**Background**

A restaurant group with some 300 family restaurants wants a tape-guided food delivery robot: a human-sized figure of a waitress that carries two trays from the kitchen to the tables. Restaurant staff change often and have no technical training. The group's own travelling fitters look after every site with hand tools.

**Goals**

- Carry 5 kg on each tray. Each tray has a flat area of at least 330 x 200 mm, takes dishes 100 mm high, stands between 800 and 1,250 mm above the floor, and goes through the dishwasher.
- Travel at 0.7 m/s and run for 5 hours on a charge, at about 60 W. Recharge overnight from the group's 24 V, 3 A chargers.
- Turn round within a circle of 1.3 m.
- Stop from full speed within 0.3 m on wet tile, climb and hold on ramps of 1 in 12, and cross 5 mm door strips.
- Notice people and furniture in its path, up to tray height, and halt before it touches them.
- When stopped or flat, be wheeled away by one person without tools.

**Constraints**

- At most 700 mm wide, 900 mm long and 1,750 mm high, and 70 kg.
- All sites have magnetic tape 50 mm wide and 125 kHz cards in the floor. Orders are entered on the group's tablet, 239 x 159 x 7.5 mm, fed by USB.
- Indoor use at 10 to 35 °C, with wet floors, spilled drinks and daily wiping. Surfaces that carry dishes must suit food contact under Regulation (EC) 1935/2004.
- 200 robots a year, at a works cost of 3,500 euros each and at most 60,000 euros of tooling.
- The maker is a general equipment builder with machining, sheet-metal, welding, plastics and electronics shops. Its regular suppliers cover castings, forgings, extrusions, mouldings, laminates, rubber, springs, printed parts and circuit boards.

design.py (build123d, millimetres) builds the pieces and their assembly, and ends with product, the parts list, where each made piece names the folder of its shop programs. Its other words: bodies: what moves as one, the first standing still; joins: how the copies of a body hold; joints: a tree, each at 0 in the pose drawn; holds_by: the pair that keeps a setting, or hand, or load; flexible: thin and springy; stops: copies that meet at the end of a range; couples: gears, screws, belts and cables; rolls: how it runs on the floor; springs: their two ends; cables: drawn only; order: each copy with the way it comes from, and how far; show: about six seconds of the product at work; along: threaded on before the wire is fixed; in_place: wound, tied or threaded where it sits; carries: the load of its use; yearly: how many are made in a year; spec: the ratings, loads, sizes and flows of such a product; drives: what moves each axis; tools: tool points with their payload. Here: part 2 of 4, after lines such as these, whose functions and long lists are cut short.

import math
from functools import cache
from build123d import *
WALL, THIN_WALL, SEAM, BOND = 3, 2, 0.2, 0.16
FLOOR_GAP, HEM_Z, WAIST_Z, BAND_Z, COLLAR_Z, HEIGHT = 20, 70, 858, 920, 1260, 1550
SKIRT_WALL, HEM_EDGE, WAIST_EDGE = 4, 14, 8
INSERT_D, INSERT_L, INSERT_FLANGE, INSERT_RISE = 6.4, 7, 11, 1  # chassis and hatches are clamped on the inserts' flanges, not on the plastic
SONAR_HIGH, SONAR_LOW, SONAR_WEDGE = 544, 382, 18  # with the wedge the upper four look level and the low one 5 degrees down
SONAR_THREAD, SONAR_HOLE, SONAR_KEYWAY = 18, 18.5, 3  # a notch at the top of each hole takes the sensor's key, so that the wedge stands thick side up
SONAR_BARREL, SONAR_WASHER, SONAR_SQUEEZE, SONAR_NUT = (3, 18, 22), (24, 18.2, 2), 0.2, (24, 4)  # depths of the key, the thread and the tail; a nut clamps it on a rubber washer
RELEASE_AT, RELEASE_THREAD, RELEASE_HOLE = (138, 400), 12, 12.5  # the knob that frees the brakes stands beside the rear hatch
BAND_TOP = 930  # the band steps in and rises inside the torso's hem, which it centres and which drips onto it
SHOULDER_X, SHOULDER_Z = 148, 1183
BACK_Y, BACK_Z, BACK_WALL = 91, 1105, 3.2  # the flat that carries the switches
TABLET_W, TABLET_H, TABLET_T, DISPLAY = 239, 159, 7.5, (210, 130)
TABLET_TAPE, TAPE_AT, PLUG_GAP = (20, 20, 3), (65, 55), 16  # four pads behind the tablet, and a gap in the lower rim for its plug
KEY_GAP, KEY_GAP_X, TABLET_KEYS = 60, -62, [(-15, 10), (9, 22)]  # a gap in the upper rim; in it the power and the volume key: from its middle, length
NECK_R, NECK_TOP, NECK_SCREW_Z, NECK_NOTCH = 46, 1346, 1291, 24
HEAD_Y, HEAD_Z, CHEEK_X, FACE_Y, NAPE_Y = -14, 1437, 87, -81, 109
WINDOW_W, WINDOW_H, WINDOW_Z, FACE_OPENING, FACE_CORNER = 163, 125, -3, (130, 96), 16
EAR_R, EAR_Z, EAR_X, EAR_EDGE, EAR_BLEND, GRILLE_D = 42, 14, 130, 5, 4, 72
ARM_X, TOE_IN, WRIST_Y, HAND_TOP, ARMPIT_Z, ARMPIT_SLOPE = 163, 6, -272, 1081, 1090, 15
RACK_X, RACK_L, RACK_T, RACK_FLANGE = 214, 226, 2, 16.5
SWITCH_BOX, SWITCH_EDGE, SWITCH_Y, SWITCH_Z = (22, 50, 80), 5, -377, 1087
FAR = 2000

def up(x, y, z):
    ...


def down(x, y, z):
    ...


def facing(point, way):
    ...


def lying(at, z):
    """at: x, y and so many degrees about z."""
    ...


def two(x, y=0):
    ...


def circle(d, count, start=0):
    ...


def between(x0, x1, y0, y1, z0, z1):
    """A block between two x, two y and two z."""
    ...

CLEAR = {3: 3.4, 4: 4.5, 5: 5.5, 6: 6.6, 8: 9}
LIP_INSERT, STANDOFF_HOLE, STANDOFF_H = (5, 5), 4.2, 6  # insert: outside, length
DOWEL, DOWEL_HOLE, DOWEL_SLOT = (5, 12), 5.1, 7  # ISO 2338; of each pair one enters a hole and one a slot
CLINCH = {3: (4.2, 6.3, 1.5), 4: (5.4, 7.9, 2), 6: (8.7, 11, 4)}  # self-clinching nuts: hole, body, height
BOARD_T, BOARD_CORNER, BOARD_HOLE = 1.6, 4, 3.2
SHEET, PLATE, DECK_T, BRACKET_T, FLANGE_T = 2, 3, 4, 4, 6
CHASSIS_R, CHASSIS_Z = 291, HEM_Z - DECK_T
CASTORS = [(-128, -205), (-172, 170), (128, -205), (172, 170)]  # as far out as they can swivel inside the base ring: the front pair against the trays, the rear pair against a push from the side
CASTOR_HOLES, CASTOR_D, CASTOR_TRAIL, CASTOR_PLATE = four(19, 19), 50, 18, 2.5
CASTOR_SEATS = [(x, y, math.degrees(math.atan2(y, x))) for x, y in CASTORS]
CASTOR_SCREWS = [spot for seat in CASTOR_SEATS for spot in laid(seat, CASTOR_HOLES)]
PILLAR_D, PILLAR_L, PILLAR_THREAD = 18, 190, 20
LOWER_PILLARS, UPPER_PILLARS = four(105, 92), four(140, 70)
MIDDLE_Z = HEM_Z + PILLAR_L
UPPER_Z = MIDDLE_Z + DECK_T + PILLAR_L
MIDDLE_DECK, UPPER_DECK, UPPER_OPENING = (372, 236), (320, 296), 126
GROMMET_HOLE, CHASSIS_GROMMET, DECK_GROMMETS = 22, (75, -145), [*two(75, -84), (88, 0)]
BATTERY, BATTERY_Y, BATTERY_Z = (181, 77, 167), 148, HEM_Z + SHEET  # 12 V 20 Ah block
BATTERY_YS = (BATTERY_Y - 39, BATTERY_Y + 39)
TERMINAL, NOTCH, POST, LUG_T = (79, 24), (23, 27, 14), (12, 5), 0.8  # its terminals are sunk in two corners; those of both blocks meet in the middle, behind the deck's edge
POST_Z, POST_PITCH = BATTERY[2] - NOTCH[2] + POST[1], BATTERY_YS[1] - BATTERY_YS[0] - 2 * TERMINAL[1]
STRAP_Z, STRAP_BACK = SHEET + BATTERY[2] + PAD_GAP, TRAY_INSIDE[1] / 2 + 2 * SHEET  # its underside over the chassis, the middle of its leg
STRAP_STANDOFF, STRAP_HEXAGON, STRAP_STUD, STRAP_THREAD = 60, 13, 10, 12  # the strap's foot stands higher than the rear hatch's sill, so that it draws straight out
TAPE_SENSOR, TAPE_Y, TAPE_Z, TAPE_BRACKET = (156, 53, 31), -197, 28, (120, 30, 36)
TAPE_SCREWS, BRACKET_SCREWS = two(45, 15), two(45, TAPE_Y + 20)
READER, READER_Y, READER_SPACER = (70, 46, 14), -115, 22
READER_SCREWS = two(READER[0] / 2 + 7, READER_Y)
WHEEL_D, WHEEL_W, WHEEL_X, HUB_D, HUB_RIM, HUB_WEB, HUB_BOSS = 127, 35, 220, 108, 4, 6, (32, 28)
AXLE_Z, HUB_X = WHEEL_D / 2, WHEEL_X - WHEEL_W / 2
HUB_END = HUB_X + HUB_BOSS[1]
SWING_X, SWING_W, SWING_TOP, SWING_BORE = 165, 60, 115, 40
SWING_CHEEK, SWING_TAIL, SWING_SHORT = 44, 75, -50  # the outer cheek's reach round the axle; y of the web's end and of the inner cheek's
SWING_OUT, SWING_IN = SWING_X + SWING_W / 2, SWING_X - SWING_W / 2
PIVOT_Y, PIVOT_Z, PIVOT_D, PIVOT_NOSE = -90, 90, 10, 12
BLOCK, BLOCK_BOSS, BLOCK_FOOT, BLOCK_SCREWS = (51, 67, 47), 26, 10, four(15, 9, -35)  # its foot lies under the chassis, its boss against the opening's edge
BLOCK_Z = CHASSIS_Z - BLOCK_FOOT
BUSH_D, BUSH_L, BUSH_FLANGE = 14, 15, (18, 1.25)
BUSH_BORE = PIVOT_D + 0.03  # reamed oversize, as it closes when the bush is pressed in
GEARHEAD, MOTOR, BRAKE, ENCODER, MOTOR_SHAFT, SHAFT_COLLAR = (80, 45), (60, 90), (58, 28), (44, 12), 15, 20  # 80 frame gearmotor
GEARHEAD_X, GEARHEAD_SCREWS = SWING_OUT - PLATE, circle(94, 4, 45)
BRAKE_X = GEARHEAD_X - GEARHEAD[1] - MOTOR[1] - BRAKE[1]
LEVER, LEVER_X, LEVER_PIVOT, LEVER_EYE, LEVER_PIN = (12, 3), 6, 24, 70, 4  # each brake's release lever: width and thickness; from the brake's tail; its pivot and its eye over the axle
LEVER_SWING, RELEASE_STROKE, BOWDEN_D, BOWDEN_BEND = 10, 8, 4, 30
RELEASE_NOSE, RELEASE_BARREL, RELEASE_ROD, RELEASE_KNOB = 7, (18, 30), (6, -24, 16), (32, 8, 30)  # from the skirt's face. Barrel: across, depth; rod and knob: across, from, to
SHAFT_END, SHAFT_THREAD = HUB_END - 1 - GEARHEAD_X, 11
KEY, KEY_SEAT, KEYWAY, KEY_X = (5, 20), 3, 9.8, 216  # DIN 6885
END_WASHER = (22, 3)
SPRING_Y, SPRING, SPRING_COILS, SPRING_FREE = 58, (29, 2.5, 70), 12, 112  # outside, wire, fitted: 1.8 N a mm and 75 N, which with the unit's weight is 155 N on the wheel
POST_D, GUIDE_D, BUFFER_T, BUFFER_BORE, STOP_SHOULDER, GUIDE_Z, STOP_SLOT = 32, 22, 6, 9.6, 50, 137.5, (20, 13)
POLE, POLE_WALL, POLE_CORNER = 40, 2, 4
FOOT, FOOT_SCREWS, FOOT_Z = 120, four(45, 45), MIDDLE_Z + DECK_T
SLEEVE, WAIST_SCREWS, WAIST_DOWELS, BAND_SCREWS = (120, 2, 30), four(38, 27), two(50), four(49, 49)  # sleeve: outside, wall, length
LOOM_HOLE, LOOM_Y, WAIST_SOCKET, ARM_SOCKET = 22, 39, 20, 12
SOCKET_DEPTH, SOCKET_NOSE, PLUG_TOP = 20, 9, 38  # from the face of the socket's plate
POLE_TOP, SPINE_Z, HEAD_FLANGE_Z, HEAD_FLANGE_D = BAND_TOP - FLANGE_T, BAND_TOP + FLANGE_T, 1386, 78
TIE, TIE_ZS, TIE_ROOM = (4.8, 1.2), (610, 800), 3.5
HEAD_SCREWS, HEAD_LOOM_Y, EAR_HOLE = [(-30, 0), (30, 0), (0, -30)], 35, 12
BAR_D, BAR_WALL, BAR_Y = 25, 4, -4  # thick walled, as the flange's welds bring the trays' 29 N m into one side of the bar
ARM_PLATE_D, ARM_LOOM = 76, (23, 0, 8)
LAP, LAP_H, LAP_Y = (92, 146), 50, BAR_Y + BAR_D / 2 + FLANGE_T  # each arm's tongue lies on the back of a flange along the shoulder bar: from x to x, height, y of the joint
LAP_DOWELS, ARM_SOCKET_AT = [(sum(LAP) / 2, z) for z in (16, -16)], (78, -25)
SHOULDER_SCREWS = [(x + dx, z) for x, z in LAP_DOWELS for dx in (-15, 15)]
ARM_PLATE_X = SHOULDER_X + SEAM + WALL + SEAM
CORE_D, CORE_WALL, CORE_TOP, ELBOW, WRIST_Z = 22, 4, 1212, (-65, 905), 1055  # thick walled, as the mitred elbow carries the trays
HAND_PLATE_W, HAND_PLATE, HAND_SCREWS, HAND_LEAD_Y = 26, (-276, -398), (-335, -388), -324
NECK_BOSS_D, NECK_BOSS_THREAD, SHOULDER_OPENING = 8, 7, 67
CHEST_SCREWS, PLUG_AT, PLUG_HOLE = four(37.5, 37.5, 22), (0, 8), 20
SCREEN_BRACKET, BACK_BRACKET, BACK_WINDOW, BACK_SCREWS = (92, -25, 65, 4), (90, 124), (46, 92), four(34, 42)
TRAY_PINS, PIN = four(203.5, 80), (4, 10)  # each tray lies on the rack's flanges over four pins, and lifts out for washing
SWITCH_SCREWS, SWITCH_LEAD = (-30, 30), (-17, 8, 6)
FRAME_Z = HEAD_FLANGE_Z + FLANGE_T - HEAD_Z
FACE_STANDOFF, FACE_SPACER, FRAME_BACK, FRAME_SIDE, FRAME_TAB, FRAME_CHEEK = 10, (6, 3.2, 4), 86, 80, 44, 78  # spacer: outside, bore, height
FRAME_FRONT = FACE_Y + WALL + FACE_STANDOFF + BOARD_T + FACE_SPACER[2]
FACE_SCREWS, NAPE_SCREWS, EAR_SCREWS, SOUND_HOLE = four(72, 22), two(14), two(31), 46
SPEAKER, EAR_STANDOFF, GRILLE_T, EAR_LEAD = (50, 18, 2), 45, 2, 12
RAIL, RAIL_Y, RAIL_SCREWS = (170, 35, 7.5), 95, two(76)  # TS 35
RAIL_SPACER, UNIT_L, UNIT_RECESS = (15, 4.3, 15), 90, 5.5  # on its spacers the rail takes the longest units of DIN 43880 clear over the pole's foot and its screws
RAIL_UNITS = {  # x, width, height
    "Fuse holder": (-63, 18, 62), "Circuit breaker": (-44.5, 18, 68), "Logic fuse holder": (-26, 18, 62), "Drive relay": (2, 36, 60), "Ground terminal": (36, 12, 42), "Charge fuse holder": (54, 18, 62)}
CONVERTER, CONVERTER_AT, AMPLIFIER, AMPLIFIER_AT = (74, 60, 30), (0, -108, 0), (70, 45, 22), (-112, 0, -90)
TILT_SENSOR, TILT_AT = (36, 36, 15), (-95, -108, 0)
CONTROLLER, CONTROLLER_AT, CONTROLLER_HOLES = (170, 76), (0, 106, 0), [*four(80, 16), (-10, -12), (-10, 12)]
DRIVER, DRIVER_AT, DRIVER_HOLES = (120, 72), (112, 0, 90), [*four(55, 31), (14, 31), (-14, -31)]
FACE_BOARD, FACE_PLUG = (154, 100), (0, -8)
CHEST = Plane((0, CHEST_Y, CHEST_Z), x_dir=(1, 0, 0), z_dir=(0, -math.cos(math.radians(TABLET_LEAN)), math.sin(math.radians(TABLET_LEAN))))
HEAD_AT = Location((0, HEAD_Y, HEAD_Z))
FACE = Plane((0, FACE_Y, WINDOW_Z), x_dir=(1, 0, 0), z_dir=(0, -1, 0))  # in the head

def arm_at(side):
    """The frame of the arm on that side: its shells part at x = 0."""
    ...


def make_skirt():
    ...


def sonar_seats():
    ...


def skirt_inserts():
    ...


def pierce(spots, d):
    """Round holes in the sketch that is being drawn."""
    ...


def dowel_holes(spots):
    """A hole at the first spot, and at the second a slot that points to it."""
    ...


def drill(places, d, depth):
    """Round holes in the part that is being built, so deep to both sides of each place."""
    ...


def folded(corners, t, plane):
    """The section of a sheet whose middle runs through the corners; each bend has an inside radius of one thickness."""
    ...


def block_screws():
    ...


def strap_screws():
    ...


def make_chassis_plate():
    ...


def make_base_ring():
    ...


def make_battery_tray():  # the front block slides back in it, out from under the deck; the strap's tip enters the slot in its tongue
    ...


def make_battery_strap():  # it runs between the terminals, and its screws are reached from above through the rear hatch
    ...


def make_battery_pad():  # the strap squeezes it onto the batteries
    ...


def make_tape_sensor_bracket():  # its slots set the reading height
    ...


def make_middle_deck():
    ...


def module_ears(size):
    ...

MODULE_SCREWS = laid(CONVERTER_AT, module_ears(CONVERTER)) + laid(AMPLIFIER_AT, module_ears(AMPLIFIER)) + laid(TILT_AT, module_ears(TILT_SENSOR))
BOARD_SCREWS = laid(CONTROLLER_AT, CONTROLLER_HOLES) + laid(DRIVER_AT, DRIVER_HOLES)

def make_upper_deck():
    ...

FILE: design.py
@cache
def make_left_swing_arm():  # a channel: the gearhead bolts inside its long outer cheek, and both cheeks take the pivot
    x, top, pivot, nose, reach = (SWING_W - PLATE) / 2, SWING_TOP - AXLE_Z, PIVOT_Z - AXLE_Z, PIVOT_Y - PIVOT_NOSE, SWING_CHEEK
    chin = pivot - PIVOT_NOSE
    with BuildPart() as arm:
        extrude(folded([(-x, chin), (-x, top - PLATE / 2), (x, top - PLATE / 2), (x, -reach)], PLATE, Plane.XZ), -nose, both=True)
        with BuildSketch(Plane.YZ) as cheek:
            Polygon((nose, top + 1), (nose, chin), (SWING_SHORT, chin), (-reach, -reach), (reach, -reach), (SWING_TAIL, chin), (SWING_TAIL, top + 1), align=None)
            fillet(cheek.vertices().filter_by(lambda v: v.Y < top), 6)
            pierce([(0, 0)], SWING_BORE)
            pierce(GEARHEAD_SCREWS, CLEAR[5])
            pierce([(PIVOT_Y, pivot)], PIVOT_D)
        extrude(amount=SWING_W, both=True, mode=Mode.INTERSECT)
        with BuildSketch(Plane.XY.offset(top)):
            with Locations((3 * PLATE - SWING_W / 2, SWING_SHORT - 6)):
                RectangleRounded(SWING_W, FAR, PLATE, align=(Align.MAX, Align.MIN))
            with Locations((0, SPRING_Y)):
                SlotOverall(*STOP_SLOT, rotation=90)
        extrude(amount=-FAR, mode=Mode.SUBTRACT)
    return arm.part


def make_right_swing_arm():
    return mirror(make_left_swing_arm(), Plane.YZ)


@cache
def make_end_washer():
    with BuildPart() as washer:
        with BuildSketch():
            Circle(END_WASHER[0] / 2)
            pierce([(0, 0)], CLEAR[5])
        extrude(amount=END_WASHER[1])
    return washer.part


@cache
def make_buffer():  # it grips the stop screw's shoulder
    with BuildPart() as buffer:
        with BuildSketch():
            Circle(GUIDE_D / 2)
            pierce([(0, 0)], BUFFER_BORE)
        extrude(amount=BUFFER_T)
    return buffer.part


def make_pole_foot():
    with BuildPart() as foot:
        with BuildSketch():
            RectangleRounded(FOOT, FOOT, 12)
            pierce(FOOT_SCREWS, CLEAR[8])
            pierce([(0, 0)], 20)
        extrude(amount=FLANGE_T)
    return foot.part


def flange(d, *holes):
    """A round plate with groups of holes, each (spots, diameter)."""
    with BuildPart() as plate:
        with BuildSketch():
            Circle(d / 2)
            for spots, size in holes:
                pierce(spots, size)
        extrude(amount=FLANGE_T)
    return plate.part


WAIST_SOCKETS = [(0, -LOOM_Y), (0, LOOM_Y)]


def make_pole_flange():
    return flange(SLEEVE[0], (WAIST_SCREWS, 6), (WAIST_DOWELS, DOWEL[0]), (WAIST_SOCKETS, WAIST_SOCKET + 0.4), ([(0, 0)], LOOM_HOLE))


def make_spine_foot():  # its corners carry the waist band
    with BuildPart() as foot:
        with BuildSketch():
            RectangleRounded(FOOT, FOOT, 12)
            pierce(WAIST_SCREWS, CLEAR[6])
            pierce(BAND_SCREWS, 4)
            pierce(WAIST_SOCKETS, WAIST_SOCKET + 8)
            pierce([(0, 0)], LOOM_HOLE)
            dowel_holes(WAIST_DOWELS)
        extrude(amount=FLANGE_T)
    return foot.part


def make_head_flange():  # the loom is laid into its notch
    with BuildPart() as plate:
        with BuildSketch() as outline:
            Circle(HEAD_FLANGE_D / 2)
            pierce([(0, HEAD_LOOM_Y)], LOOM_HOLE + 4)
            fillet(outline.vertices().filter_by(lambda v: v.Y > HEAD_LOOM_Y - 2 and abs(v.X) < LOOM_HOLE), 2)
            pierce(HEAD_SCREWS, 5)
            pierce([(0, 0)], 12)
        extrude(amount=FLANGE_T)
    return plate.part


@cache
def make_shoulder_flange():  # its lug carries the socket for the arm's lead
    with BuildPart() as plate:
        with BuildSketch() as outline:
            with Locations((sum(LAP) / 2, 0)):
                Rectangle(LAP[1] - LAP[0], LAP_H)
            with Locations((ARM_SOCKET_AT[0] + 5, ARM_SOCKET_AT[1] + 1)):
                Rectangle(34, 26)
            fillet(outline.vertices(), 4)
            pierce(SHOULDER_SCREWS, 6)
            pierce(LAP_DOWELS, DOWEL[0])
            pierce([ARM_SOCKET_AT], ARM_SOCKET + 0.4)
        extrude(amount=FLANGE_T / 2, both=True)
    return plate.part


@cache
def make_arm_tongue():
    with BuildPart() as tongue:
        with BuildSketch() as outline:
            with Locations((LAP[0], 0)):
                Rectangle(ARM_PLATE_X - LAP[0], LAP_H, align=(Align.MIN, Align.CENTER))
            fillet(outline.vertices().group_by(Axis.X)[0], 4)
            pierce(SHOULDER_SCREWS, CLEAR[6])
            dowel_holes(LAP_DOWELS)
        extrude(amount=FLANGE_T / 2, both=True)
    return tongue.part


@cache
def make_arm_plate():
    return flange(ARM_PLATE_D, (two(ARM_LOOM[0]), ARM_LOOM[2]))


@cache
def make_hand_plate():
    with BuildPart() as plate:
        with BuildSketch():
            with Locations((0, sum(HAND_PLATE) / 2)):
                RectangleRounded(HAND_PLATE_W, HAND_PLATE[0] - HAND_PLATE[1], 4)
            pierce([(0, y) for y in HAND_SCREWS], 5)
        extrude(amount=-FLANGE_T)
    return plate.part


SCREEN_SEAT = CHEST.offset(-WALL)


def make_screen_bracket():  # its notch takes the spine, to which it is welded on three sides
    width, low, high, reach = SCREEN_BRACKET
    start, bend = (SCREEN_SEAT.from_local_coords((0, y, -BRACKET_T / 2)) for y in (low, high + 6))
    with BuildPart() as bracket:
        extrude(folded([(start.Y, start.Z), (bend.Y, bend.Z), (reach, bend.Z)], BRACKET_T, Plane.YZ), width / 2, both=True)
        with BuildSketch(Plane.XY.offset(bend.Z)):
            RectangleRounded(POLE + 0.6, POLE, POLE_CORNER / 2)
        extrude(amount=BRACKET_T, both=True, mode=Mode.SUBTRACT)
        for spots, d in ((CHEST_SCREWS, 4), ([PLUG_AT], PLUG_HOLE)):
            drill([SCREEN_SEAT.location * up(x, y, 0) for x, y in spots], d, BRACKET_T)
    return bracket.part


def make_back_bracket():
    width, height = BACK_BRACKET
    y, z = BACK_Y - BACK_WALL - BRACKET_T / 2, (height - BRACKET_T) / 2
    with BuildPart() as bracket:
        extrude(folded([(POLE / 2, -z), (y, -z), (y, z), (POLE / 2, z)], BRACKET_T, Plane.YZ), width / 2, both=True)
        with BuildSketch():
            for way in (-1, 1):
                add(Face(Wire.make_polygon([(way * POLE * 0.4, POLE / 2), (way * width / 2, POLE / 2), (way * width / 2, y - 20)][::way])))
            with Locations((0, LOOM_Y)):
                Circle(LOOM_HOLE / 2)
        extrude(amount=height, both=True, mode=Mode.SUBTRACT)
        with BuildSketch(Plane.XZ.offset(-y)):
            RectangleRounded(*BACK_WINDOW, 12)
            with Locations(*BACK_SCREWS):
                Circle(2)
        extrude(amount=BRACKET_T, both=True, mode=Mode.SUBTRACT)
    return bracket.part


def head_standoffs():
    """Where the face and the head's back are held, each place at the far face of the frame's sheet."""
    return [facing((x, FRAME_FRONT + SHEET, WINDOW_Z + z), (0, -1, 0)) for x, z in FACE_SCREWS], [facing((x, FRAME_BACK - SHEET, z), (0, 1, 0)) for x, z in NAPE_SCREWS]


def make_head_frame():
    z, half, knee = FRAME_Z + SHEET / 2, SHEET / 2, 2 * SHEET
    with BuildPart() as frame:
        with BuildSketch(Plane.XY.offset(FRAME_Z)):
            side = [(FRAME_SIDE - knee, FRAME_FRONT + knee), (FRAME_SIDE - knee, FRAME_CHEEK / 2 + 4), (FRAME_TAB / 2, FRAME_BACK - 3 * knee), (FRAME_TAB / 2, FRAME_BACK - knee)]
            Polygon(*side, *[(-x, y) for x, y in side[::-1]], align=None)
            pierce([(x, y - HEAD_Y) for x, y in HEAD_SCREWS], CLEAR[5])
            pierce([(0, HEAD_LOOM_Y - HEAD_Y)], LOOM_HOLE)
        extrude(amount=SHEET)
        extrude(folded([(FRAME_FRONT + half, 30), (FRAME_FRONT + half, z), (FRAME_FRONT + 3 * knee, z)], SHEET, Plane.YZ), FRAME_SIDE - knee, both=True)
        add(between(-FRAME_SIDE, FRAME_SIDE, FRAME_FRONT, FRAME_FRONT + SHEET, FRAME_Z + 3 * knee, 30))
        extrude(folded([(FRAME_BACK - half, 10), (FRAME_BACK - half, z), (FRAME_BACK - 2 * knee, z)], SHEET, Plane.YZ), FRAME_TAB / 2, both=True)
        for way in (-1, 1):
            extrude(folded([(way * (FRAME_SIDE - half), EAR_Z + 10), (way * (FRAME_SIDE - half), z), (way * (FRAME_SIDE - 3 * knee), z)], SHEET, Plane.XZ), FRAME_CHEEK / 2, both=True)
        for places, hole in zip(head_standoffs(), (CLEAR[3], STANDOFF_HOLE)):
            drill(places, hole, SHEET)
        drill([facing((0, y, EAR_Z), (1, 0, 0)) for y, _ in EAR_SCREWS], CLINCH[3][0], FRAME_SIDE)
        drill([facing((0, 0, EAR_Z - EAR_LEAD), (1, 0, 0))], EAR_HOLE, FRAME_SIDE)
        with BuildSketch(Plane.XZ.offset(-FRAME_FRONT)):
            with Locations((FACE_PLUG[0], WINDOW_Z + FACE_PLUG[1])):
                RectangleRounded(60, 30, 8)
        extrude(amount=-SHEET, mode=Mode.SUBTRACT)
    return frame.part


# ---------------------------------------------------------------- tubes
def square_tube(length):
    with BuildPart() as tube:
        with BuildSketch():
            RectangleRounded(POLE, POLE, POLE_CORNER)
            RectangleRounded(POLE - 2 * POLE_WALL, POLE - 2 * POLE_WALL, POLE_CORNER - POLE_WALL, mode=Mode.SUBTRACT)
        extrude(amount=length)
    return tube.part


POLE_L, SPINE_L, BAR_L = POLE_TOP - FOOT_Z - FLANGE_T, HEAD_FLANGE_Z - SPINE_Z, LAP[1] - POLE / 2


def make_pole():
    return square_tube(POLE_L)


def make_spine():
    return square_tube(SPINE_L)


@cache
def round_tube(d, wall, length, start=(0, 0, 1), end=(0, 0, 1)):
    """Along z; start and end are the normals of its two cuts."""
    with BuildPart() as tube:
        with BuildSketch(Plane.XY.offset(-2 * d)):
            Circle(d / 2)
            Circle(d / 2 - wall, mode=Mode.SUBTRACT)
        extrude(amount=length + 4 * d)
        split(bisect_by=Plane((0, 0, 0), z_dir=start), keep=Keep.TOP)
        split(bisect_by=Plane((0, 0, length), z_dir=end), keep=Keep.BOTTOM)
    return tube.part


def make_pole_sleeve():  # the skirt's waist opening slides on it
    d, wall, length = SLEEVE
    return make_ring(d, d - 2 * wall, length)


def make_shoulder_bar():
    return round_tube(BAR_D, BAR_WALL, BAR_L)


def arm_core(side):
    """The upper and the lower tube of an arm's core: the place of each, at the elbow, then its length and the normals of its cuts."""
    elbow = Vector(side * (ARM_PLATE_X + FLANGE_T + CORE_D / 2), *ELBOW)
    upper = (Vector(elbow.X, 0, SHOULDER_Z) - elbow).normalized()
    lower = ((arm_at(side) * up(0, WRIST_Y, WRIST_Z)).position - elbow).normalized()
    tubes = []
    for way, other, top, cut in ((upper, lower, CORE_TOP, upper), (lower, upper, HAND_TOP - FLANGE_T, Vector(0, 0, 1))):
        plane = Plane(elbow, x_dir=other - way * other.dot(way), z_dir=way)
        local = lambda v: tuple(round(v.dot(axis), 6) for axis in (plane.x_dir, plane.y_dir, plane.z_dir))
        tubes.append((plane.location, (round((top - elbow.Z) / way.Z, 6), local((way - other).normalized()), local(cut))))
    return tubes


def make_upper_arm_core():
    return round_tube(CORE_D, CORE_WALL, *arm_core(1)[0][1])


def make_left_forearm_core():
    return round_tube(CORE_D, CORE_WALL, *arm_core(1)[1][1])


def make_right_forearm_core():
    return round_tube(CORE_D, CORE_WALL, *arm_core(-1)[1][1])


# ---------------------------------------------------------------- turned and milled pieces
def turned(*profile):
    """A piece round z, from the corners (radius, z) of its half section."""
    with BuildPart() as piece:
        with BuildSketch(Plane.XZ):
            Polygon(*profile, align=None)
        revolve(axis=Axis.Z)
    return piece.part


def tapped(place, d, depth):
    """The room of a blind tapped hole that enters at the place, against its z."""
    core, drilled = TAP_DRILL[d] / 2, depth + 3 * PITCH[d]
    return turned((0, 1), (d / 2, 1), (d / 2, -depth), (core, -depth), (core, -drilled), (0, -drilled - 0.6 * core)).moved(place)


PITCH = {3: 0.5, 4: 0.7, 5: 0.8, 6: 1, 8: 1.25}
TAP_DRILL = {3: 2.5, 4: 3.3, 5: 4.2, 6: 5, 8: 6.8}
C = 0.5  # edge break and lead-in


def sleeve(d, bore, length):
    return turned((bore / 2, 0), (d / 2 - C, 0), (d / 2, C), (d / 2, length - C), (d / 2 - C, length), (bore / 2, length))


@cache
def make_pillar():
    with BuildPart() as pillar:
        add(sleeve(PILLAR_D, 0, PILLAR_L))
        add([tapped(place, 8, PILLAR_THREAD) for place in (down(0, 0, 0), up(0, 0, PILLAR_L))], mode=Mode.SUBTRACT)
    return pillar.part


POST_L, GUIDE_L = MIDDLE_Z - GUIDE_Z, SWING_TOP + SPRING[2] - GUIDE_Z


@cache
def make_spring_post():
    guide, post = GUIDE_D / 2, POST_D / 2
    with BuildPart() as pin:
        add(turned((0, 0), (guide - 1, 0), (guide, 1), (guide, GUIDE_L), (post - C, GUIDE_L), (post, GUIDE_L + C), (post, POST_L - C), (post - C, POST_L), (0, POST_L)))
        add([tapped(place, 8, PILLAR_THREAD) for place in (down(0, 0, 0), up(0, 0, POST_L))], mode=Mode.SUBTRACT)
    return pin.part


@cache
def make_suspension_spring():
    outer, wire, fitted = SPRING
    return turned((outer / 2 - wire, 0), (outer / 2, 0), (outer / 2, fitted), (outer / 2 - wire, fitted))


@cache
def make_pivot_block():
    (width, length, high), back = BLOCK, BLOCK_BOSS / 2
    with BuildPart() as block:
        add(between(-width / 2, width / 2, back - length, back, 0, BLOCK_FOOT))
        Box(width, BLOCK_BOSS, high, align=(Align.CENTER, Align.CENTER, Align.MIN))
        drill([up(x, y, 0) for x, y in BLOCK_SCREWS], CLEAR[6], BLOCK_FOOT)
        for way in (-1, 1):
            with Locations(facing((way * width / 2, 0, PIVOT_Z - BLOCK_Z), (way, 0, 0))):
                CounterSinkHole(BUSH_D / 2, BUSH_D / 2 + C, width / 2, 90)
    return block.part


@cache
def make_pivot_bush():
    seat, bore, (rim, lip) = BUSH_D / 2 + 0.02, BUSH_BORE / 2, BUSH_FLANGE
    return turned((bore, -BUSH_L), (seat - C, -BUSH_L), (seat, C - BUSH_L), (seat, 0), (rim / 2, 0), (rim / 2, lip), (bore + C, lip), (bore, lip - C))


@cache
def make_reader_spacer():
    return sleeve(12, CLEAR[4], READER_SPACER)


NECK_BOSS_L = NECK_R + 0.2 - WALL - POLE / 2


@cache
def make_neck_boss():
    with BuildPart() as boss:
        add(sleeve(NECK_BOSS_D, 0, NECK_BOSS_L))
        add(tapped(up(0, 0, NECK_BOSS_L), 3, NECK_BOSS_THREAD), mode=Mode.SUBTRACT)
    return boss.part


# ---------------------------------------------------------------- boards
def board(size, holes):
    with BuildPart() as bare:
        with BuildSketch():
            RectangleRounded(*size, BOARD_CORNER)
            pierce(holes, BOARD_HOLE)
        extrude(amount=BOARD_T)
    return bare.part


def make_controller_board():
    return board(CONTROLLER, CONTROLLER_HOLES)


def make_motor_driver_board():
    return board(DRIVER, DRIVER_HOLES)


def make_face_board():
    return board(FACE_BOARD, FACE_SCREWS)


# ---------------------------------------------------------------- bought parts
ON_FLOOR = (Align.CENTER, Align.CENTER, Align.MIN)


def hexagon(across, z0, z1):
    return Solid.extrude(Face(Wire.make_polygon([(x, y, z0) for x, y in circle(across / math.cos(math.pi / 6), 6)])), (0, 0, z1 - z0))


@cache
def make_cap_screw(d, length):  # ISO 4762
    head, key = {4: (7, 3), 5: (8.5, 4), 6: (10, 5), 8: (13, 6)}[d]
    return turned((0, -length), (d / 2 - C, -length), (d / 2, C - length), (d / 2, 0), (head / 2, 0), (head / 2, 0.9 * d), (head / 2 - 0.1 * d, d), (0, d)) - hexagon(key, d / 2, d)


@cache
def make_button_screw(d, length):  # ISO 7380
    head, key, high = 1.9 * d, {3: 2, 4: 2.5, 5: 3}[d], 0.55 * d
    with BuildPart() as screw:
        with BuildSketch(Plane.XZ):
            with BuildLine():
                Polyline((0.42 * d, high), (0, high), (0, -length), (0.4 * d, -length), (d / 2, 0.1 * d - length), (d / 2, 0), (head / 2, 0), (head / 2, 0.08 * d))
                RadiusArc((head / 2, 0.08 * d), (0.42 * d, high), -d)
            make_face()
        revolve(axis=Axis.Z)
        add(hexagon(key, 0.2 * d, high), mode=Mode.SUBTRACT)
    return screw.part


@cache
def make_shoulder_screw(length):  # ISO 7379, shoulder 10, thread M8 x 13
    r = PIVOT_D / 2 - 0.025
    return turned((0, -length - 13), (3.5, -length - 13), (4, -length - 12.5), (4, -length), (r, -length), (r, 0), (8, 0), (8, 6.3), (7.3, 7), (0, 7)) - hexagon(5, 3, 7)


@cache
def make_nut(d, across, high):
    return hexagon(across, 0, high) - Solid.make_cylinder(d / 2, high)


@cache
def make_lock_nut(d):  # ISO 7040
    across, flats, high = {5: (8, 4.7, 6.2), 8: (13, 6.8, 9.2)}[d]
    return make_nut(d, across, flats) + turned((d / 2, flats), (0.47 * across, flats), (0.47 * across, high - 0.1 * d), (0.4 * across, high), (d / 2, high))


@cache
def make_clinch_nut(d):
    hole, body, high = CLINCH[d]
    return turned((d / 2, -0.9), (hole / 2, -0.9), (hole / 2, 0), (body / 2, 0), (body / 2, high), (d / 2, high))


@cache
def make_tray_pin():
    d, length = PIN
    return turned((0, 0), (d / 2, 0), (d / 2, length - 1.5), (d / 2 - 0.8, length), (0, length))


@cache
def make_cable_tie():
    width, thick = TIE
    with BuildPart() as tie:
        with BuildSketch():
            RectangleRounded(POLE + 2 * thick, POLE + 2 * (TIE_ROOM + thick), POLE_CORNER + thick)
            with Locations((POLE / 2 + 3, 0)):
                Rectangle(5, 7)
            RectangleRounded(POLE, POLE + 2 * TIE_ROOM, POLE_CORNER, mode=Mode.SUBTRACT)
        extrude(amount=width / 2, both=True)
    return tie.part


@cache
def make_ring(d, bore, high, z=0):
    """A washer, insert, standoff or short tube."""
    return turned((bore / 2, z), (d / 2, z), (d / 2, z + high), (bore / 2, z + high))


@cache
def make_dowel():
    return sleeve(DOWEL[0], 0, DOWEL[1])


@cache
def make_insert():  # at its hole's size: the knurl, 0.5 larger, melts its own way in
    return make_ring(INSERT_D, 5, INSERT_L, -INSERT_L) + make_ring(INSERT_FLANGE, 5, INSERT_RISE)


@cache
def make_key():
    with BuildPart() as key:
        with BuildSketch(Plane.YZ.offset(MOTOR_SHAFT / 2 - KEY_SEAT)):
            SlotOverall(KEY[1], KEY[0], rotation=90)
        extrude(amount=KEY[0])
    return key.part


@cache
def make_standoff(length, d=3, across=5.5, stud=6, depth=8):  # male and female
    with BuildPart() as standoff:
        add([hexagon(across, 0, length), make_ring(d, 0, stud, -stud)])
        drill([up(0, 0, length)], d, depth)
    return standoff.part


@cache
def make_gearmotor():
    with BuildPart() as case:
        with BuildSketch():
            RectangleRounded(GEARHEAD[0], GEARHEAD[0], 8)
        extrude(amount=-GEARHEAD[1])
        Cylinder(SWING_BORE / 2 - 0.1, PLATE, align=ON_FLOOR)
        tail = -GEARHEAD[1] - MOTOR[1]
        add(turned((0, tail), (MOTOR[0] / 2 - 3, tail), (MOTOR[0] / 2, tail + 3), (MOTOR[0] / 2, -GEARHEAD[1] - 8), (GEARHEAD[0] / 2 - 7, -GEARHEAD[1] - 6), (GEARHEAD[0] / 2 - 7, -GEARHEAD[1]), (0, -GEARHEAD[1])))
        drill([up(0, 0, 0)], SHAFT_COLLAR + 0.06, 20)
        drill([up(x, y, 0) for x, y in GEARHEAD_SCREWS], 5, 12)
    return case.part


@cache
def make_gearmotor_shaft():
    r, collar, shoulder = MOTOR_SHAFT / 2 - 0.01, SHAFT_COLLAR / 2, HUB_X - GEARHEAD_X
    with BuildPart() as shaft:
        add(turned((0, -19.9), (collar, -19.9), (collar, shoulder), (r, shoulder), (r, SHAFT_END - C), (r - C, SHAFT_END), (0, SHAFT_END)))
        add([make_key().moved(up(0, 0, KEY_X - GEARHEAD_X)), tapped(up(0, 0, SHAFT_END), 5, SHAFT_THREAD)], mode=Mode.SUBTRACT)
    return shaft.part


@cache
def make_motor_brake():  # x is up. Its lever stands in a slot, and a lug at the motor's end takes the cable's sheath
    (d, length), (width, thick) = BRAKE, LEVER
    with BuildPart() as brake:
        add(sleeve(d, 0, length))
        add(between(LEVER_PIVOT - 5, d, -width / 2 - 0.1, width / 2 + 0.1, LEVER_X - 4, LEVER_X + 4), mode=Mode.SUBTRACT)
        drill([facing((LEVER_PIVOT, 0, LEVER_X), (0, 1, 0))], LEVER_PIN + 0.06, width / 2 + 3.1)
        with BuildSketch(Plane.XY.offset(length - 1)):
            with Locations((LEVER_EYE / 2, 0)):
                SlotCenterToCenter(LEVER_EYE, width)
            pierce([(LEVER_EYE, 0)], BOWDEN_D + 0.5)
        extrude(amount=-thick)
    return brake.part


@cache
def make_brake_lever():  # it lifts the brake's armature against its springs, and opens the switch inside
    width, thick = LEVER
    with BuildPart() as lever:
        with BuildSketch(Plane.XY.offset(LEVER_X)):
            with Locations((LEVER_EYE, 0)):
                Circle(width / 2)
                Rectangle(LEVER_EYE - LEVER_PIVOT + 3, width, align=(Align.MAX, Align.CENTER))
        extrude(amount=thick / 2, both=True)
        with Locations(facing((LEVER_PIVOT, 0, LEVER_X), (0, 1, 0))):
            Cylinder(LEVER_PIN / 2, width + 6)
    return lever.part


def make_release_sleeve():  # it goes through the skirt from inside, with its cables on it
    (barrel, depth), (rod, floor, _), r, shoulder = RELEASE_BARREL, RELEASE_ROD, RELEASE_THREAD / 2, -SKIRT_WALL - 0.15
    bore = rod / 2 + 0.05
    return turned((0, -depth), (barrel / 2, -depth), (barrel / 2, shoulder), (r, shoulder), (r, RELEASE_NOSE - C), (r - C, RELEASE_NOSE), (bore, RELEASE_NOSE), (bore, floor), (0, floor))


def make_release_rod():
    d, start, end = RELEASE_ROD
    return turned((0, start), (d / 2, start), (d / 2, end - C), (d / 2 - C, end), (0, end))


def make_release_knob():
    (d, start, end), (rod, _, tip) = RELEASE_KNOB, RELEASE_ROD
    with BuildPart() as knob:
        add(turned((rod / 2, start), (7, start), (7, end - 12), (d / 2, end - 9), (d / 2, end), (0, end), (0, tip), (rod / 2, tip)))
        fillet(knob.edges().filter_by(GeomType.CIRCLE).group_by(SortBy.RADIUS)[-1], 4)
    return knob.part


@cache
def make_encoder():
    return sleeve(ENCODER[0], 0, ENCODER[1])

@cache
def make_wheel_hub():  # z = 0 is its inner face
    bore, rim, (boss, end), web = MOTOR_SHAFT / 2, HUB_D / 2, (HUB_BOSS[0] / 2, HUB_BOSS[1]), (WHEEL_W - HUB_WEB) / 2
    with BuildPart() as hub:
        add(turned((bore, C), (bore + C, 0), (boss, 0), (boss, web), (rim - HUB_RIM, web), (rim - HUB_RIM, 0), (rim, 0), (rim, WHEEL_W), (rim - HUB_RIM, WHEEL_W),
                   (rim - HUB_RIM, web + HUB_WEB), (boss, web + HUB_WEB), (boss, end), (bore, end)))
        add(between(0, KEYWAY, -KEY[0] / 2, KEY[0] / 2, 0, end), mode=Mode.SUBTRACT)
    return hub.part


@cache
def make_tyre():
    with BuildPart() as tyre:
        with BuildSketch(Plane.XZ) as section:
            with Locations((HUB_D / 2, 0)):
                Rectangle((WHEEL_D - HUB_D) / 2, WHEEL_W, align=(Align.MIN, Align.CENTER))
            fillet(section.vertices().group_by(Axis.X)[-1], 5)
        revolve(axis=Axis.Z)
    return tyre.part


RACE_Z = CHASSIS_Z - CASTOR_PLATE - 5


@cache
def make_castor_plate():
    with BuildPart() as plate:
        with BuildSketch(Plane.XY.offset(CHASSIS_Z)):
            RectangleRounded(50, 50, 5)
            pierce(CASTOR_HOLES, CLEAR[6])
        extrude(amount=-CASTOR_PLATE)
        add(make_ring(36, 8.1, 5, RACE_Z))
    return plate.part


@cache
def make_castor_fork():
    with BuildPart() as fork:
        with BuildSketch(Plane.YZ) as leg:
            Polygon((-17, RACE_Z - 2), (CASTOR_TRAIL - 5, CASTOR_D / 2 - 7), (CASTOR_TRAIL + 8, CASTOR_D / 2 - 7), (20, RACE_Z - 2), align=None)
            fillet(leg.vertices().group_by(Axis.Y)[0], 6)
        extrude(amount=13, both=True)
        add(between(-11, 11, -FAR, FAR, 0, RACE_Z - 5), mode=Mode.SUBTRACT)
        add(turned((0, RACE_Z - 4), (18, RACE_Z - 4), (18, RACE_Z - 0.05), (4, RACE_Z - 0.05), (4, RACE_Z + 4.9), (0, RACE_Z + 4.9)))
        with Locations(facing((0, CASTOR_TRAIL, CASTOR_D / 2), (1, 0, 0))):
            Cylinder(3, 28)
    return fork.part


@cache
def make_castor_wheel():
    r = CASTOR_D / 2
    with BuildPart() as wheel:
        add(turned((3.05, -10.8), (7, -10.8), (8, -7), (r - 7, -7), (r - 6, -10), (r, -10), (r, 10), (r - 6, 10), (r - 7, 7), (8, 7), (7, 10.8), (3.05, 10.8)))
        fillet(wheel.edges().filter_by(GeomType.CIRCLE).group_by(SortBy.RADIUS)[-1], 4)
    return wheel.part


POST_THREAD = 9


@cache
def make_battery():
    (length, width, high), floor = BATTERY, BATTERY[2] - NOTCH[2]
    with BuildPart() as battery:
        with BuildSketch():
            RectangleRounded(length, width, 4)
        extrude(amount=high)
        chamfer(battery.edges().group_by(Axis.Z)[0], 1)
        with Locations(*[(x, y, floor) for x, y in two(length / 2, width / 2)]):
            Box(2 * NOTCH[0], 2 * NOTCH[1], NOTCH[2], align=ON_FLOOR, mode=Mode.SUBTRACT)
        with Locations(*[(x, y, floor) for x, y in two(*TERMINAL)]):
            Cylinder(POST[0] / 2, POST[1], align=ON_FLOOR)
        drill([up(x, y, POST_Z) for x, y in two(*TERMINAL)], 5, POST_THREAD)
    return battery.part


def make_link_fuse():  # a bolt-down fuse, M5 at a pitch of 30: it is the link between the two blocks
    with BuildPart() as fuse:
        with BuildSketch():
            RectangleRounded(POST[0], POST_PITCH + POST[0], 2)
            pierce([(0, way * POST_PITCH / 2) for way in (-1, 1)], CLEAR[5])
        extrude(amount=LUG_T)
        Box(POST[0], 16, 8)
    return fuse.part


LUG_L = 20


@cache
def make_cable_lug():  # its barrel points to -x
    with BuildPart() as lug:
        with BuildSketch():
            Circle(5)
            Rectangle(LUG_L / 2, 5, align=(Align.MAX, Align.CENTER))
            pierce([(0, 0)], CLEAR[5])
        extrude(amount=LUG_T)
        with Locations(facing((2 - LUG_L / 2, 0, 2.5), (-1, 0, 0))):
            Cylinder(2.7, LUG_L / 2 + 2, align=ON_FLOOR)
    return lug.part


@cache
def make_terminal_cover():  # a soft cap over two terminals, which grips their screws' heads; z = 0 is the top of the posts
    width, length, posts = NOTCH[0] - 2, POST_PITCH + NOTCH[0] - 2, [(0, way * POST_PITCH / 2) for way in (-1, 1)]
    with BuildPart() as cover:
        with BuildSketch(Plane.XY.offset(-POST[1])):
            RectangleRounded(width, length, 3)
        extrude(amount=NOTCH[2])
        fillet(cover.edges().group_by(Axis.Z)[-1], 2)
        add(between(2 - width / 2, width / 2 - 2, 2 - length / 2, length / 2 - 2, -POST[1], LUG_T + 0.4), mode=Mode.SUBTRACT)
        Box(POST[0] + 1, 17, 9, mode=Mode.SUBTRACT)
        drill([up(x, y, 0) for x, y in posts], 8.2, LUG_T + 5)
        add([between(-width, -7, y - 3, y + 3, -POST[1], 5.5) for _, y in posts], mode=Mode.SUBTRACT)
    return cover.part


def module(size):
    """A potted unit with two ears."""
    with BuildPart() as unit:
        with BuildSketch():
            RectangleRounded(size[0] + 26, 16, 4)
            pierce(module_ears(size), CLEAR[4])
        extrude(amount=PLATE)
        with BuildSketch():
            RectangleRounded(*size[:2], 3)
        extrude(amount=size[2])
    return unit.part


def make_tape_sensor():
    width, deep, high = TAPE_SENSOR
    with BuildPart() as sensor:
        add(between(-width / 2, width / 2, -deep, 0, 0, high))
        fillet(sensor.edges().filter_by(Axis.Z), 4)
        with Locations(facing((0, 0, high / 2), (0, 1, 0))):  # M12 plug
            Cylinder(6, 16, align=ON_FLOOR)
        drill([facing((x, 0, z), (0, 1, 0)) for x, z in TAPE_SCREWS], 4, 8)
    return sensor.part


@cache
def make_sonar():  # its bezel is a wedge, with a key behind the thick side
    r, bezel, (key, threaded, tail) = SONAR_THREAD / 2, 11.5, SONAR_BARREL
    face = Plane.XY.offset(1.5 + bezel * math.tan(math.radians(SONAR_WEDGE))).location * Rot(SONAR_WEDGE, 0, 0)
    with BuildPart() as head:
        add(turned((0, -tail), (r - 2, -tail), (r, -threaded), (r, 0), (bezel, 0), (bezel, bezel), (0, bezel)))
        with Locations((0, SONAR_HOLE / 2, -key)):
            Cylinder(SONAR_KEYWAY / 2 - 0.15, key, align=ON_FLOOR)
        split(bisect_by=Plane(face), keep=Keep.BOTTOM)
        fillet(head.faces().sort_by(Axis.Z)[-1].edges(), 1)
        add(make_ring(15.6, 14.8, 1, -0.6).moved(face), mode=Mode.SUBTRACT)
    return head.part


@cache
def make_grommet(hole, t):
    r, wall = hole / 2, 2.5 if hole > 15 else 1.5
    return turned((r - wall, -2), (r, -2), (r + 0.4 * wall, -0.5), (r + 0.4 * wall, 0), (r, 0), (r, t), (r + wall, t), (r + wall - 1, t + 2), (r - wall, t + 2))


def make_rail():
    length, width, high = RAIL
    with BuildPart() as rail:
        with BuildSketch(Plane.YZ):
            half = [(13.5, 0), (13.5, high - 1), (width / 2, high - 1), (width / 2, high), (12.5, high), (12.5, 1)]
            Polygon(*half, *[(-y, z) for y, z in half[::-1]], align=None)
        extrude(amount=length / 2, both=True)
        drill([up(x, y, 0) for x, y in RAIL_SCREWS], CLEAR[4], 2)
    return rail.part


RAIL_SHOULDER = 0.65  # of a unit's height: its two terminals lie there


def make_rail_unit(name):
    """z = 0 is the top of the rail, which lies in its recess and whose lips it grips."""
    _, width, high = RAIL_UNITS[name]
    lip = RAIL[1] / 2
    with BuildPart() as unit:
        with BuildSketch(Plane.YZ):
            half = [(lip, 0), (lip, -1), (lip - 0.6, -1), (lip, -3), (lip + C, -UNIT_RECESS), (UNIT_L / 2, -UNIT_RECESS), (UNIT_L / 2, RAIL_SHOULDER * high), (22, RAIL_SHOULDER * high), (22, high)]
            Polygon(*half, *[(-y, z) for y, z in half[::-1]], align=None)
        extrude(amount=width / 2, both=True)
    return unit.part


def make_panel_part(thread, head, rise, depth):
    """A button or socket whose threaded barrel passes through the panel."""
    return turned((0, -depth), (thread / 2 - 1.5, -depth), (thread / 2 - 1.5, -14), (thread / 2, -14), (thread / 2, 0), (head / 2, 0), (head / 2, rise - 1), (head / 2 - 1, rise), (thread / 2 - 2, rise), (thread / 2 - 2, rise - 1), (0, rise - 1))


@cache
def make_loom_socket(d):
    """z = 0 is the face of its plate. A nut holds its barrel, and the plug's ring screws onto its nose."""
    r = d / 2
    return turned((0, -SOCKET_DEPTH), (r - 2, -SOCKET_DEPTH), (r - 2, -12), (r, -12), (r, 0), (r + 1.5, 0), (r + 1.5, 2), (r, 2), (r, SOCKET_NOSE), (0, SOCKET_NOSE))


@cache
def make_loom_plug(d):
    r = d / 2
    return turned((r, 3), (r + 1.5, 3), (r + 1.5, 16), (r - 0.5, 16), (r - 0.5, PLUG_TOP - 6), (r - 2, PLUG_TOP), (0, PLUG_TOP), (0, SOCKET_NOSE), (r, SOCKET_NOSE))


def make_stop_button():
    return turned((0, -38), (10, -38), (10, -14), (11, -14), (11, 0), (15, 0), (15, 8), (10, 9), (10, 15), (20, 17), (20, 22), (16, 26), (8, 28), (0, 28))


def make_tablet():
    with BuildPart() as case:
        with BuildSketch():
            RectangleRounded(TABLET_W, TABLET_H, 5)
        extrude(amount=TABLET_T)
        chamfer(case.edges().group_by(Axis.Z)[0], 2)
        with BuildSketch(Plane.XZ.offset(-TABLET_H / 2)):  # its keys
            for x, length in TABLET_KEYS:
                with Locations((KEY_GAP_X + x, TABLET_T / 2)):
                    SlotOverall(length, 2.5)
        extrude(amount=-0.6)
        with BuildSketch(Plane.XY.offset(TABLET_T)):
            RectangleRounded(TABLET_W - 1, TABLET_H - 1, 4.5)
        extrude(amount=-1.4, mode=Mode.SUBTRACT)
    return case.part


@cache
def make_tablet_bezel():
    with BuildPart() as bezel:
        with BuildSketch(Plane.XY.offset(TABLET_T)):
            RectangleRounded(TABLET_W - 1, TABLET_H - 1, 4.5)
            pierce([(0, TABLET_H / 2 - 9)], 3)
        extrude(amount=-1.4)
        with Locations((0, 0, TABLET_T)):
            Box(DISPLAY[0] + 2, DISPLAY[1] + 2, 2, mode=Mode.SUBTRACT)
    return bezel.part


@cache
def make_tablet_display():
    return between(-DISPLAY[0] / 2, DISPLAY[0] / 2, -DISPLAY[1] / 2, DISPLAY[1] / 2, TABLET_T - 1, TABLET_T)


@cache
def make_tablet_tape():
    return between(-TABLET_TAPE[0] / 2, TABLET_TAPE[0] / 2, -TABLET_TAPE[1] / 2, TABLET_TAPE[1] / 2, 0, TABLET_TAPE[2])


@cache
def make_return_switch():
    deep, width, high = SWITCH_BOX
    with BuildPart() as case:
        with BuildSketch(Plane.XZ) as section:  # an extruded case with rounded edges and a groove along each side
            Rectangle(width, deep - 2, align=(Align.CENTER, Align.MIN))
            fillet(section.vertices(), SWITCH_EDGE)
            pierce(two(width / 2, deep / 2 - 1), 1.2)
        extrude(amount=high / 2, both=True)
        for way in (-1, 1):  # the seams of its end caps
            with BuildSketch(Plane.XZ.offset(way * (high / 2 - 2))):
                with Locations((0, deep / 2 - 1)):
                    Rectangle(width + 2, deep)
                    RectangleRounded(width - 1, deep - 3, SWITCH_EDGE - 0.5, mode=Mode.SUBTRACT)
            extrude(amount=0.25, both=True, mode=Mode.SUBTRACT)
        drill([up(0, z, 0) for z in SWITCH_SCREWS], 3, 8)
        with Locations(down(0, SWITCH_LEAD[0], 0)):  # its lead's sleeve passes through the rack side
            Cylinder(SWITCH_LEAD[1] / 2 - 0.5, SWITCH_LEAD[2], align=ON_FLOOR)
    return case.part


@cache
def make_return_switch_face():
    deep, width, high = SWITCH_BOX
    with BuildPart() as glass:
        with BuildSketch(Plane.XY.offset(deep - 2)):
            RectangleRounded(width - 2 * SWITCH_EDGE, high - 6, 2)
        extrude(amount=2)
    return glass.part


@cache
def make_speaker():
    d, deep, rim = SPEAKER
    with BuildPart() as speaker:
        with BuildSketch():
            SlotOverall(2 * EAR_SCREWS[1][0] + 8, 8)
            pierce(EAR_SCREWS, CLEAR[3])
            Circle(d / 2 - 1, mode=Mode.SUBTRACT)
        extrude(amount=-rim)
        add(turned((0, -deep), (14, -deep), (14, -9), (d / 2 - 2, -rim), (d / 2, -rim), (d / 2, 0), (d / 2 - 3, 0), (7, -6), (0, -4)))
    return speaker.part


# ---------------------------------------------------------------- assembly
SIDES = (1, -1)  # left, right
RAIL_Z = FOOT_Z + RAIL_SPACER[2]
UPPER_TOP, RAIL_TOP, POST_TOP = UPPER_Z + SHEET, RAIL_Z + RAIL[2], BATTERY_Z + POST_Z
BOARD_Z = UPPER_TOP + STANDOFF_H
FACE_AT = HEAD_AT * FACE.location
FACE_BOARD_AT = HEAD_AT * FACE.offset(FACE_Y - FRAME_FRONT + FACE_SPACER[2]).location
NAPE_STANDOFF = NAPE_Y - WALL - FRAME_BACK + SHEET
STOP_Z = GUIDE_Z - STOP_SHOULDER


def on_axle(side, x):
    return Location(Plane((side * x, 0, AXLE_Z), x_dir=(0, 0, 1), z_dir=(side, 0, 0)))


def on_pivot(side, x, way=1):
    return facing((side * x, PIVOT_Y, PIVOT_Z), (side * way, 0, 0))


def on_shoulder(side, x):
    return Location(Plane((side * x, 0, SHOULDER_Z), x_dir=(0, 1, 0), z_dir=(side, 0, 0)))


def on_lap(side, y):
    return Location(Plane((0, y, SHOULDER_Z), x_dir=(side, 0, 0), z_dir=(0, -side, 0)))


def behind_lap(side, spot, y):
    return facing((side * spot[0], y, SHOULDER_Z + spot[1]), (0, 1, 0))


def on_posts(side, z=0):
    """The two terminals at that end of the batteries: the front block's, then the rear block's."""
    return [up(side * TERMINAL[0], BATTERY_Y + way * POST_PITCH / 2, POST_TOP + z) for way in (-1, 1)]


def on_ear(side, x):
    return HEAD_AT * Location(Plane((side * x, 0, EAR_Z), x_dir=(0, 1, 0), z_dir=(side, 0, 0)))


def on_rack(side):
    return Location(Plane((side * RACK_X, SWITCH_Y, SWITCH_Z), x_dir=(0, side, 0), z_dir=(side, 0, 0)))


if __name__ == "__main__":
    m8, m6, m5 = make_cap_screw(8, 20), make_cap_screw(6, 12), make_cap_screw(5, 12)
    button5, button4, button3 = make_button_screw(5, 8), make_button_screw(4, 8), make_button_screw(3, 8)
    board_standoffs, nape_standoffs = head_standoffs()
    assembly = Compound(children=[
        up(0, 0, CHASSIS_Z) * make_chassis_plate(),  # Chassis plate-1
        up(0, 0, FLOOR_GAP) * make_base_ring(),  # Base ring-1
        up(0, BATTERY_Y, HEM_Z) * make_battery_tray(),  # Battery tray-1
        *[place * make_clinch_nut(6) for place in [*(up(x, y, HEM_Z) for x, y in CASTOR_SCREWS + block_screws()), *(down(x, y, CHASSIS_Z) for x, y in strap_screws())]],  # Chassis nut
        *[lying(seat, 0) * make_castor_plate() for seat in CASTOR_SEATS],  # Castor plate
        *[up(x, y, 0) * make_castor_fork() for x, y in CASTORS],  # Castor fork
        *[facing((x, y + CASTOR_TRAIL, CASTOR_D / 2), (1, 0, 0)) * make_castor_wheel() for x, y in CASTORS],  # Castor wheel
        *[down(x, y, CHASSIS_Z - CASTOR_PLATE) * m6 for x, y in CASTOR_SCREWS],  # Castor screw
        *[up(x, y, z) * make_grommet(GROMMET_HOLE, DECK_T) for x, y, z in [(*CHASSIS_GROMMET, CHASSIS_Z), *((x, y, MIDDLE_Z) for x, y in DECK_GROMMETS)]],  # Grommet
        up(0, TAPE_Y, CHASSIS_Z) * make_tape_sensor_bracket(),  # Tape sensor bracket-1
        up(0, TAPE_Y, TAPE_Z) * make_tape_sensor(),  # Tape sensor-1
        *[facing((x, TAPE_Y + SHEET, TAPE_Z + z), (0, 1, 0)) * button4 for x, z in TAPE_SCREWS],  # Tape sensor screw
        *[down(x, y, CHASSIS_Z - SHEET) * button4 for x, y in BRACKET_SCREWS],  # Bracket screw
        *[down(x, y, CHASSIS_Z) * make_reader_spacer() for x, y in READER_SCREWS],  # Reader spacer
        down(0, READER_Y, CHASSIS_Z - READER_SPACER) * module(READER),  # Card reader-1
        *[down(x, y, CHASSIS_Z - READER_SPACER - PLATE) * make_cap_screw(4, 30) for x, y in READER_SCREWS],  # Reader screw

        *[up(s * SWING_X, PIVOT_Y, BLOCK_Z) * make_pivot_block() for s in SIDES],  # Pivot block
        *[on_pivot(s, SWING_X + way * BLOCK[0] / 2, way) * make_pivot_bush() for s in SIDES for way in (1, -1)],  # Pivot bush
        *[down(x, y, BLOCK_Z) * make_cap_screw(6, 20) for x, y in block_screws()],  # Block screw
        up(SWING_X, 0, AXLE_Z) * make_left_swing_arm(),  # Left swing arm-1
        up(-SWING_X, 0, AXLE_Z) * make_right_swing_arm(),  # Right swing arm-1
        *[on_pivot(s, SWING_OUT) * make_shoulder_screw(SWING_W) for s in SIDES],  # Pivot screw
        *[on_pivot(s, SWING_IN, -1) * make_lock_nut(8) for s in SIDES],  # Pivot nut
        *[on_axle(s, GEARHEAD_X) * make_gearmotor() for s in SIDES],  # Gearmotor
        *[on_axle(s, GEARHEAD_X) * make_gearmotor_shaft() for s in SIDES],  # Gearmotor shaft
        *[on_axle(s, BRAKE_X) * make_motor_brake() for s in SIDES],  # Motor brake
        *[on_axle(s, BRAKE_X) * make_brake_lever() for s in SIDES],  # Brake lever
        *[on_axle(s, BRAKE_X - ENCODER[1]) * make_encoder() for s in SIDES],  # Encoder
        *[on_axle(s, SWING_OUT) * up(x, y, 0) * m5 for s in SIDES for x, y in GEARHEAD_SCREWS],  # Gearhead screw, thread lock
        *[on_axle(s, KEY_X) * make_key() for s in SIDES],  # Key
        *[on_axle(s, HUB_X) * make_wheel_hub() for s in SIDES],  # Wheel hub
        *[on_axle(s, WHEEL_X) * make_tyre() for s in SIDES],  # Tyre
        *[on_axle(s, HUB_END) * make_end_washer() for s in SIDES],  # End washer
        *[on_axle(s, HUB_END + END_WASHER[1]) * m5 for s in SIDES],  # Hub screw, thread lock
        *[up(s * SWING_X, SPRING_Y, SWING_TOP) * make_suspension_spring() for s in SIDES],  # Suspension spring
        *[up(s * SWING_X, SPRING_Y, GUIDE_Z) * make_spring_post() for s in SIDES],  # Spring post
        *[up(s * SWING_X, SPRING_Y, FOOT_Z) * m8 for s in SIDES],  # Post screw
        *[up(s * SWING_X, SPRING_Y, z) * make_buffer() for s in SIDES for z in (GUIDE_Z - BUFFER_T, STOP_Z + 2)],  # Buffer
        *[up(s * SWING_X, SPRING_Y, STOP_Z) * make_ring(20, 10.5, 2) for s in SIDES],  # Buffer washer
        *[down(s * SWING_X, SPRING_Y, STOP_Z) * make_shoulder_screw(STOP_SHOULDER) for s in SIDES],  # Stop screw

        *[Location((0, y, BATTERY_Z), (0, 0, turn)) * make_battery() for y, turn in zip(BATTERY_YS, (0, 180))],  # Battery
        up(TERMINAL[0], BATTERY_Y, POST_TOP) * make_link_fuse(),  # Link fuse-1
        *[place * make_cable_lug() for place in on_posts(-1)],  # Cable lug
        *[place * make_cap_screw(5, 8) for s in SIDES for place in on_posts(s, LUG_T)],  # Terminal screw
        *[up(s * TERMINAL[0], BATTERY_Y, POST_TOP) * make_terminal_cover() for s in SIDES],  # Terminal cover
        up(0, BATTERY_Y, HEM_Z + STRAP_Z) * make_battery_pad(),  # Battery pad-1
        up(0, BATTERY_Y, HEM_Z) * make_battery_strap(),  # Battery strap-1
        *[up(x, y, HEM_Z) * make_standoff(STRAP_STANDOFF, 6, STRAP_HEXAGON, STRAP_STUD, STRAP_THREAD) for x, y in strap_screws()],  # Strap standoff
        *[up(x, y, HEM_Z + STRAP_STANDOFF + SHEET) * m6 for x, y in strap_screws()],  # Strap screw
        *[up(x, y, z) * make_pillar() for spots, z in ((LOWER_PILLARS, HEM_Z), (UPPER_PILLARS, FOOT_Z)) for x, y in spots],  # Pillar
        *[down(x, y, z) * m8 for spots, z in ((LOWER_PILLARS, CHASSIS_Z), (UPPER_PILLARS, MIDDLE_Z)) for x, y in spots],  # Pillar screw
        *[up(x, y, z) * m8 for spots, z in ((LOWER_PILLARS, FOOT_Z), (UPPER_PILLARS, UPPER_TOP)) for x, y in spots],  # Deck screw
        up(0, 0, MIDDLE_Z) * make_middle_deck(),  # Middle deck-1
        up(0, 0, UPPER_Z) * make_upper_deck(),  # Upper deck-1
        up(0, 0, UPPER_Z) * make_grommet(UPPER_OPENING, SHEET),  # Edge trim-1
        *[up(x, RAIL_Y + y, FOOT_Z) * make_ring(*RAIL_SPACER) for x, y in RAIL_SCREWS],  # Rail spacer
        up(0, RAIL_Y, RAIL_Z) * make_rail(),  # Mounting rail-1
        *[up(x, RAIL_Y + y, RAIL_Z + 1) * make_button_screw(4, 20) for x, y in RAIL_SCREWS],  # Rail screw
        up(RAIL_UNITS["Fuse holder"][0], RAIL_Y, RAIL_TOP) * make_rail_unit("Fuse holder"),  # Fuse holder-1
        up(RAIL_UNITS["Circuit breaker"][0], RAIL_Y, RAIL_TOP) * make_rail_unit("Circuit breaker"),  # Circuit breaker-1
        up(RAIL_UNITS["Logic fuse holder"][0], RAIL_Y, RAIL_TOP) * make_rail_unit("Logic fuse holder"),  # Logic fuse holder-1
        up(RAIL_UNITS["Drive relay"][0], RAIL_Y, RAIL_TOP) * make_rail_unit("Drive relay"),  # Drive relay-1
        up(RAIL_UNITS["Ground terminal"][0], RAIL_Y, RAIL_TOP) * make_rail_unit("Ground terminal"),  # Ground terminal-1
        up(RAIL_UNITS["Charge fuse holder"][0], RAIL_Y, RAIL_TOP) * make_rail_unit("Charge fuse holder"),  # Charge fuse holder-1
        *[up(x, y, UPPER_Z) * make_ring(STANDOFF_HOLE, 3, SHEET + STANDOFF_H) for x, y in BOARD_SCREWS],  # Board standoff
        lying(CONTROLLER_AT, BOARD_Z) * make_controller_board(),  # Controller board-1
        lying(DRIVER_AT, BOARD_Z) * make_motor_driver_board(),  # Motor driver board-1
        *[up(x, y, BOARD_Z + BOARD_T) * button3 for x, y in BOARD_SCREWS],  # Board screw
        *[down(x, y, UPPER_Z) * make_clinch_nut(4) for x, y in MODULE_SCREWS],  # Module nut
        lying(CONVERTER_AT, UPPER_TOP) * module(CONVERTER),  # Converter-1
        lying(AMPLIFIER_AT, UPPER_TOP) * module(AMPLIFIER),  # Voice amplifier-1
        lying(TILT_AT, UPPER_TOP) * module(TILT_SENSOR),  # Tilt sensor-1
        *[up(x, y, UPPER_TOP + PLATE) * button4 for x, y in MODULE_SCREWS],  # Module screw

        up(0, 0, FOOT_Z) * make_pole_foot(),  # Pole foot-1
        up(0, 0, FOOT_Z + FLANGE_T) * make_pole(),  # Pole-1
        up(0, 0, POLE_TOP) * make_pole_flange(),  # Pole flange-1
        up(0, 0, POLE_TOP - SLEEVE[2]) * make_pole_sleeve(),  # Pole sleeve-1
        *[up(x, y, POLE_TOP) * make_dowel() for x, y in WAIST_DOWELS],  # Waist dowel
        up(0, -LOOM_Y, BAND_TOP) * make_loom_socket(WAIST_SOCKET),  # Front waist socket-1
        up(0, LOOM_Y, BAND_TOP) * make_loom_socket(WAIST_SOCKET),  # Waist socket-1
        *[down(x, y, POLE_TOP) * make_nut(WAIST_SOCKET, 23, 3) for x, y in WAIST_SOCKETS],  # Waist socket nut
        *[up(0, 0, z) * make_cable_tie() for z in TIE_ZS],  # Cable tie
        *[up(x, y, FOOT_Z + FLANGE_T) * m8 for x, y in FOOT_SCREWS],  # Foot screw
        *[down(x, y, MIDDLE_Z) * make_lock_nut(8) for x, y in FOOT_SCREWS],  # Foot nut
        up(0, 0, 0) * make_skirt(),  # Skirt-1
        *[place * make_insert() for place in skirt_inserts()],  # Insert
        *[seat * make_sonar() for seat in sonar_seats()],  # Ultrasonic sensor
        *[seat * down(0, 0, SONAR_SQUEEZE - SKIRT_WALL) * make_ring(*SONAR_WASHER) for seat in sonar_seats()],  # Sensor washer
        *[seat * down(0, 0, SONAR_SQUEEZE - SKIRT_WALL - SONAR_WASHER[2]) * make_nut(SONAR_THREAD, *SONAR_NUT) for seat in sonar_seats()],  # Sensor nut
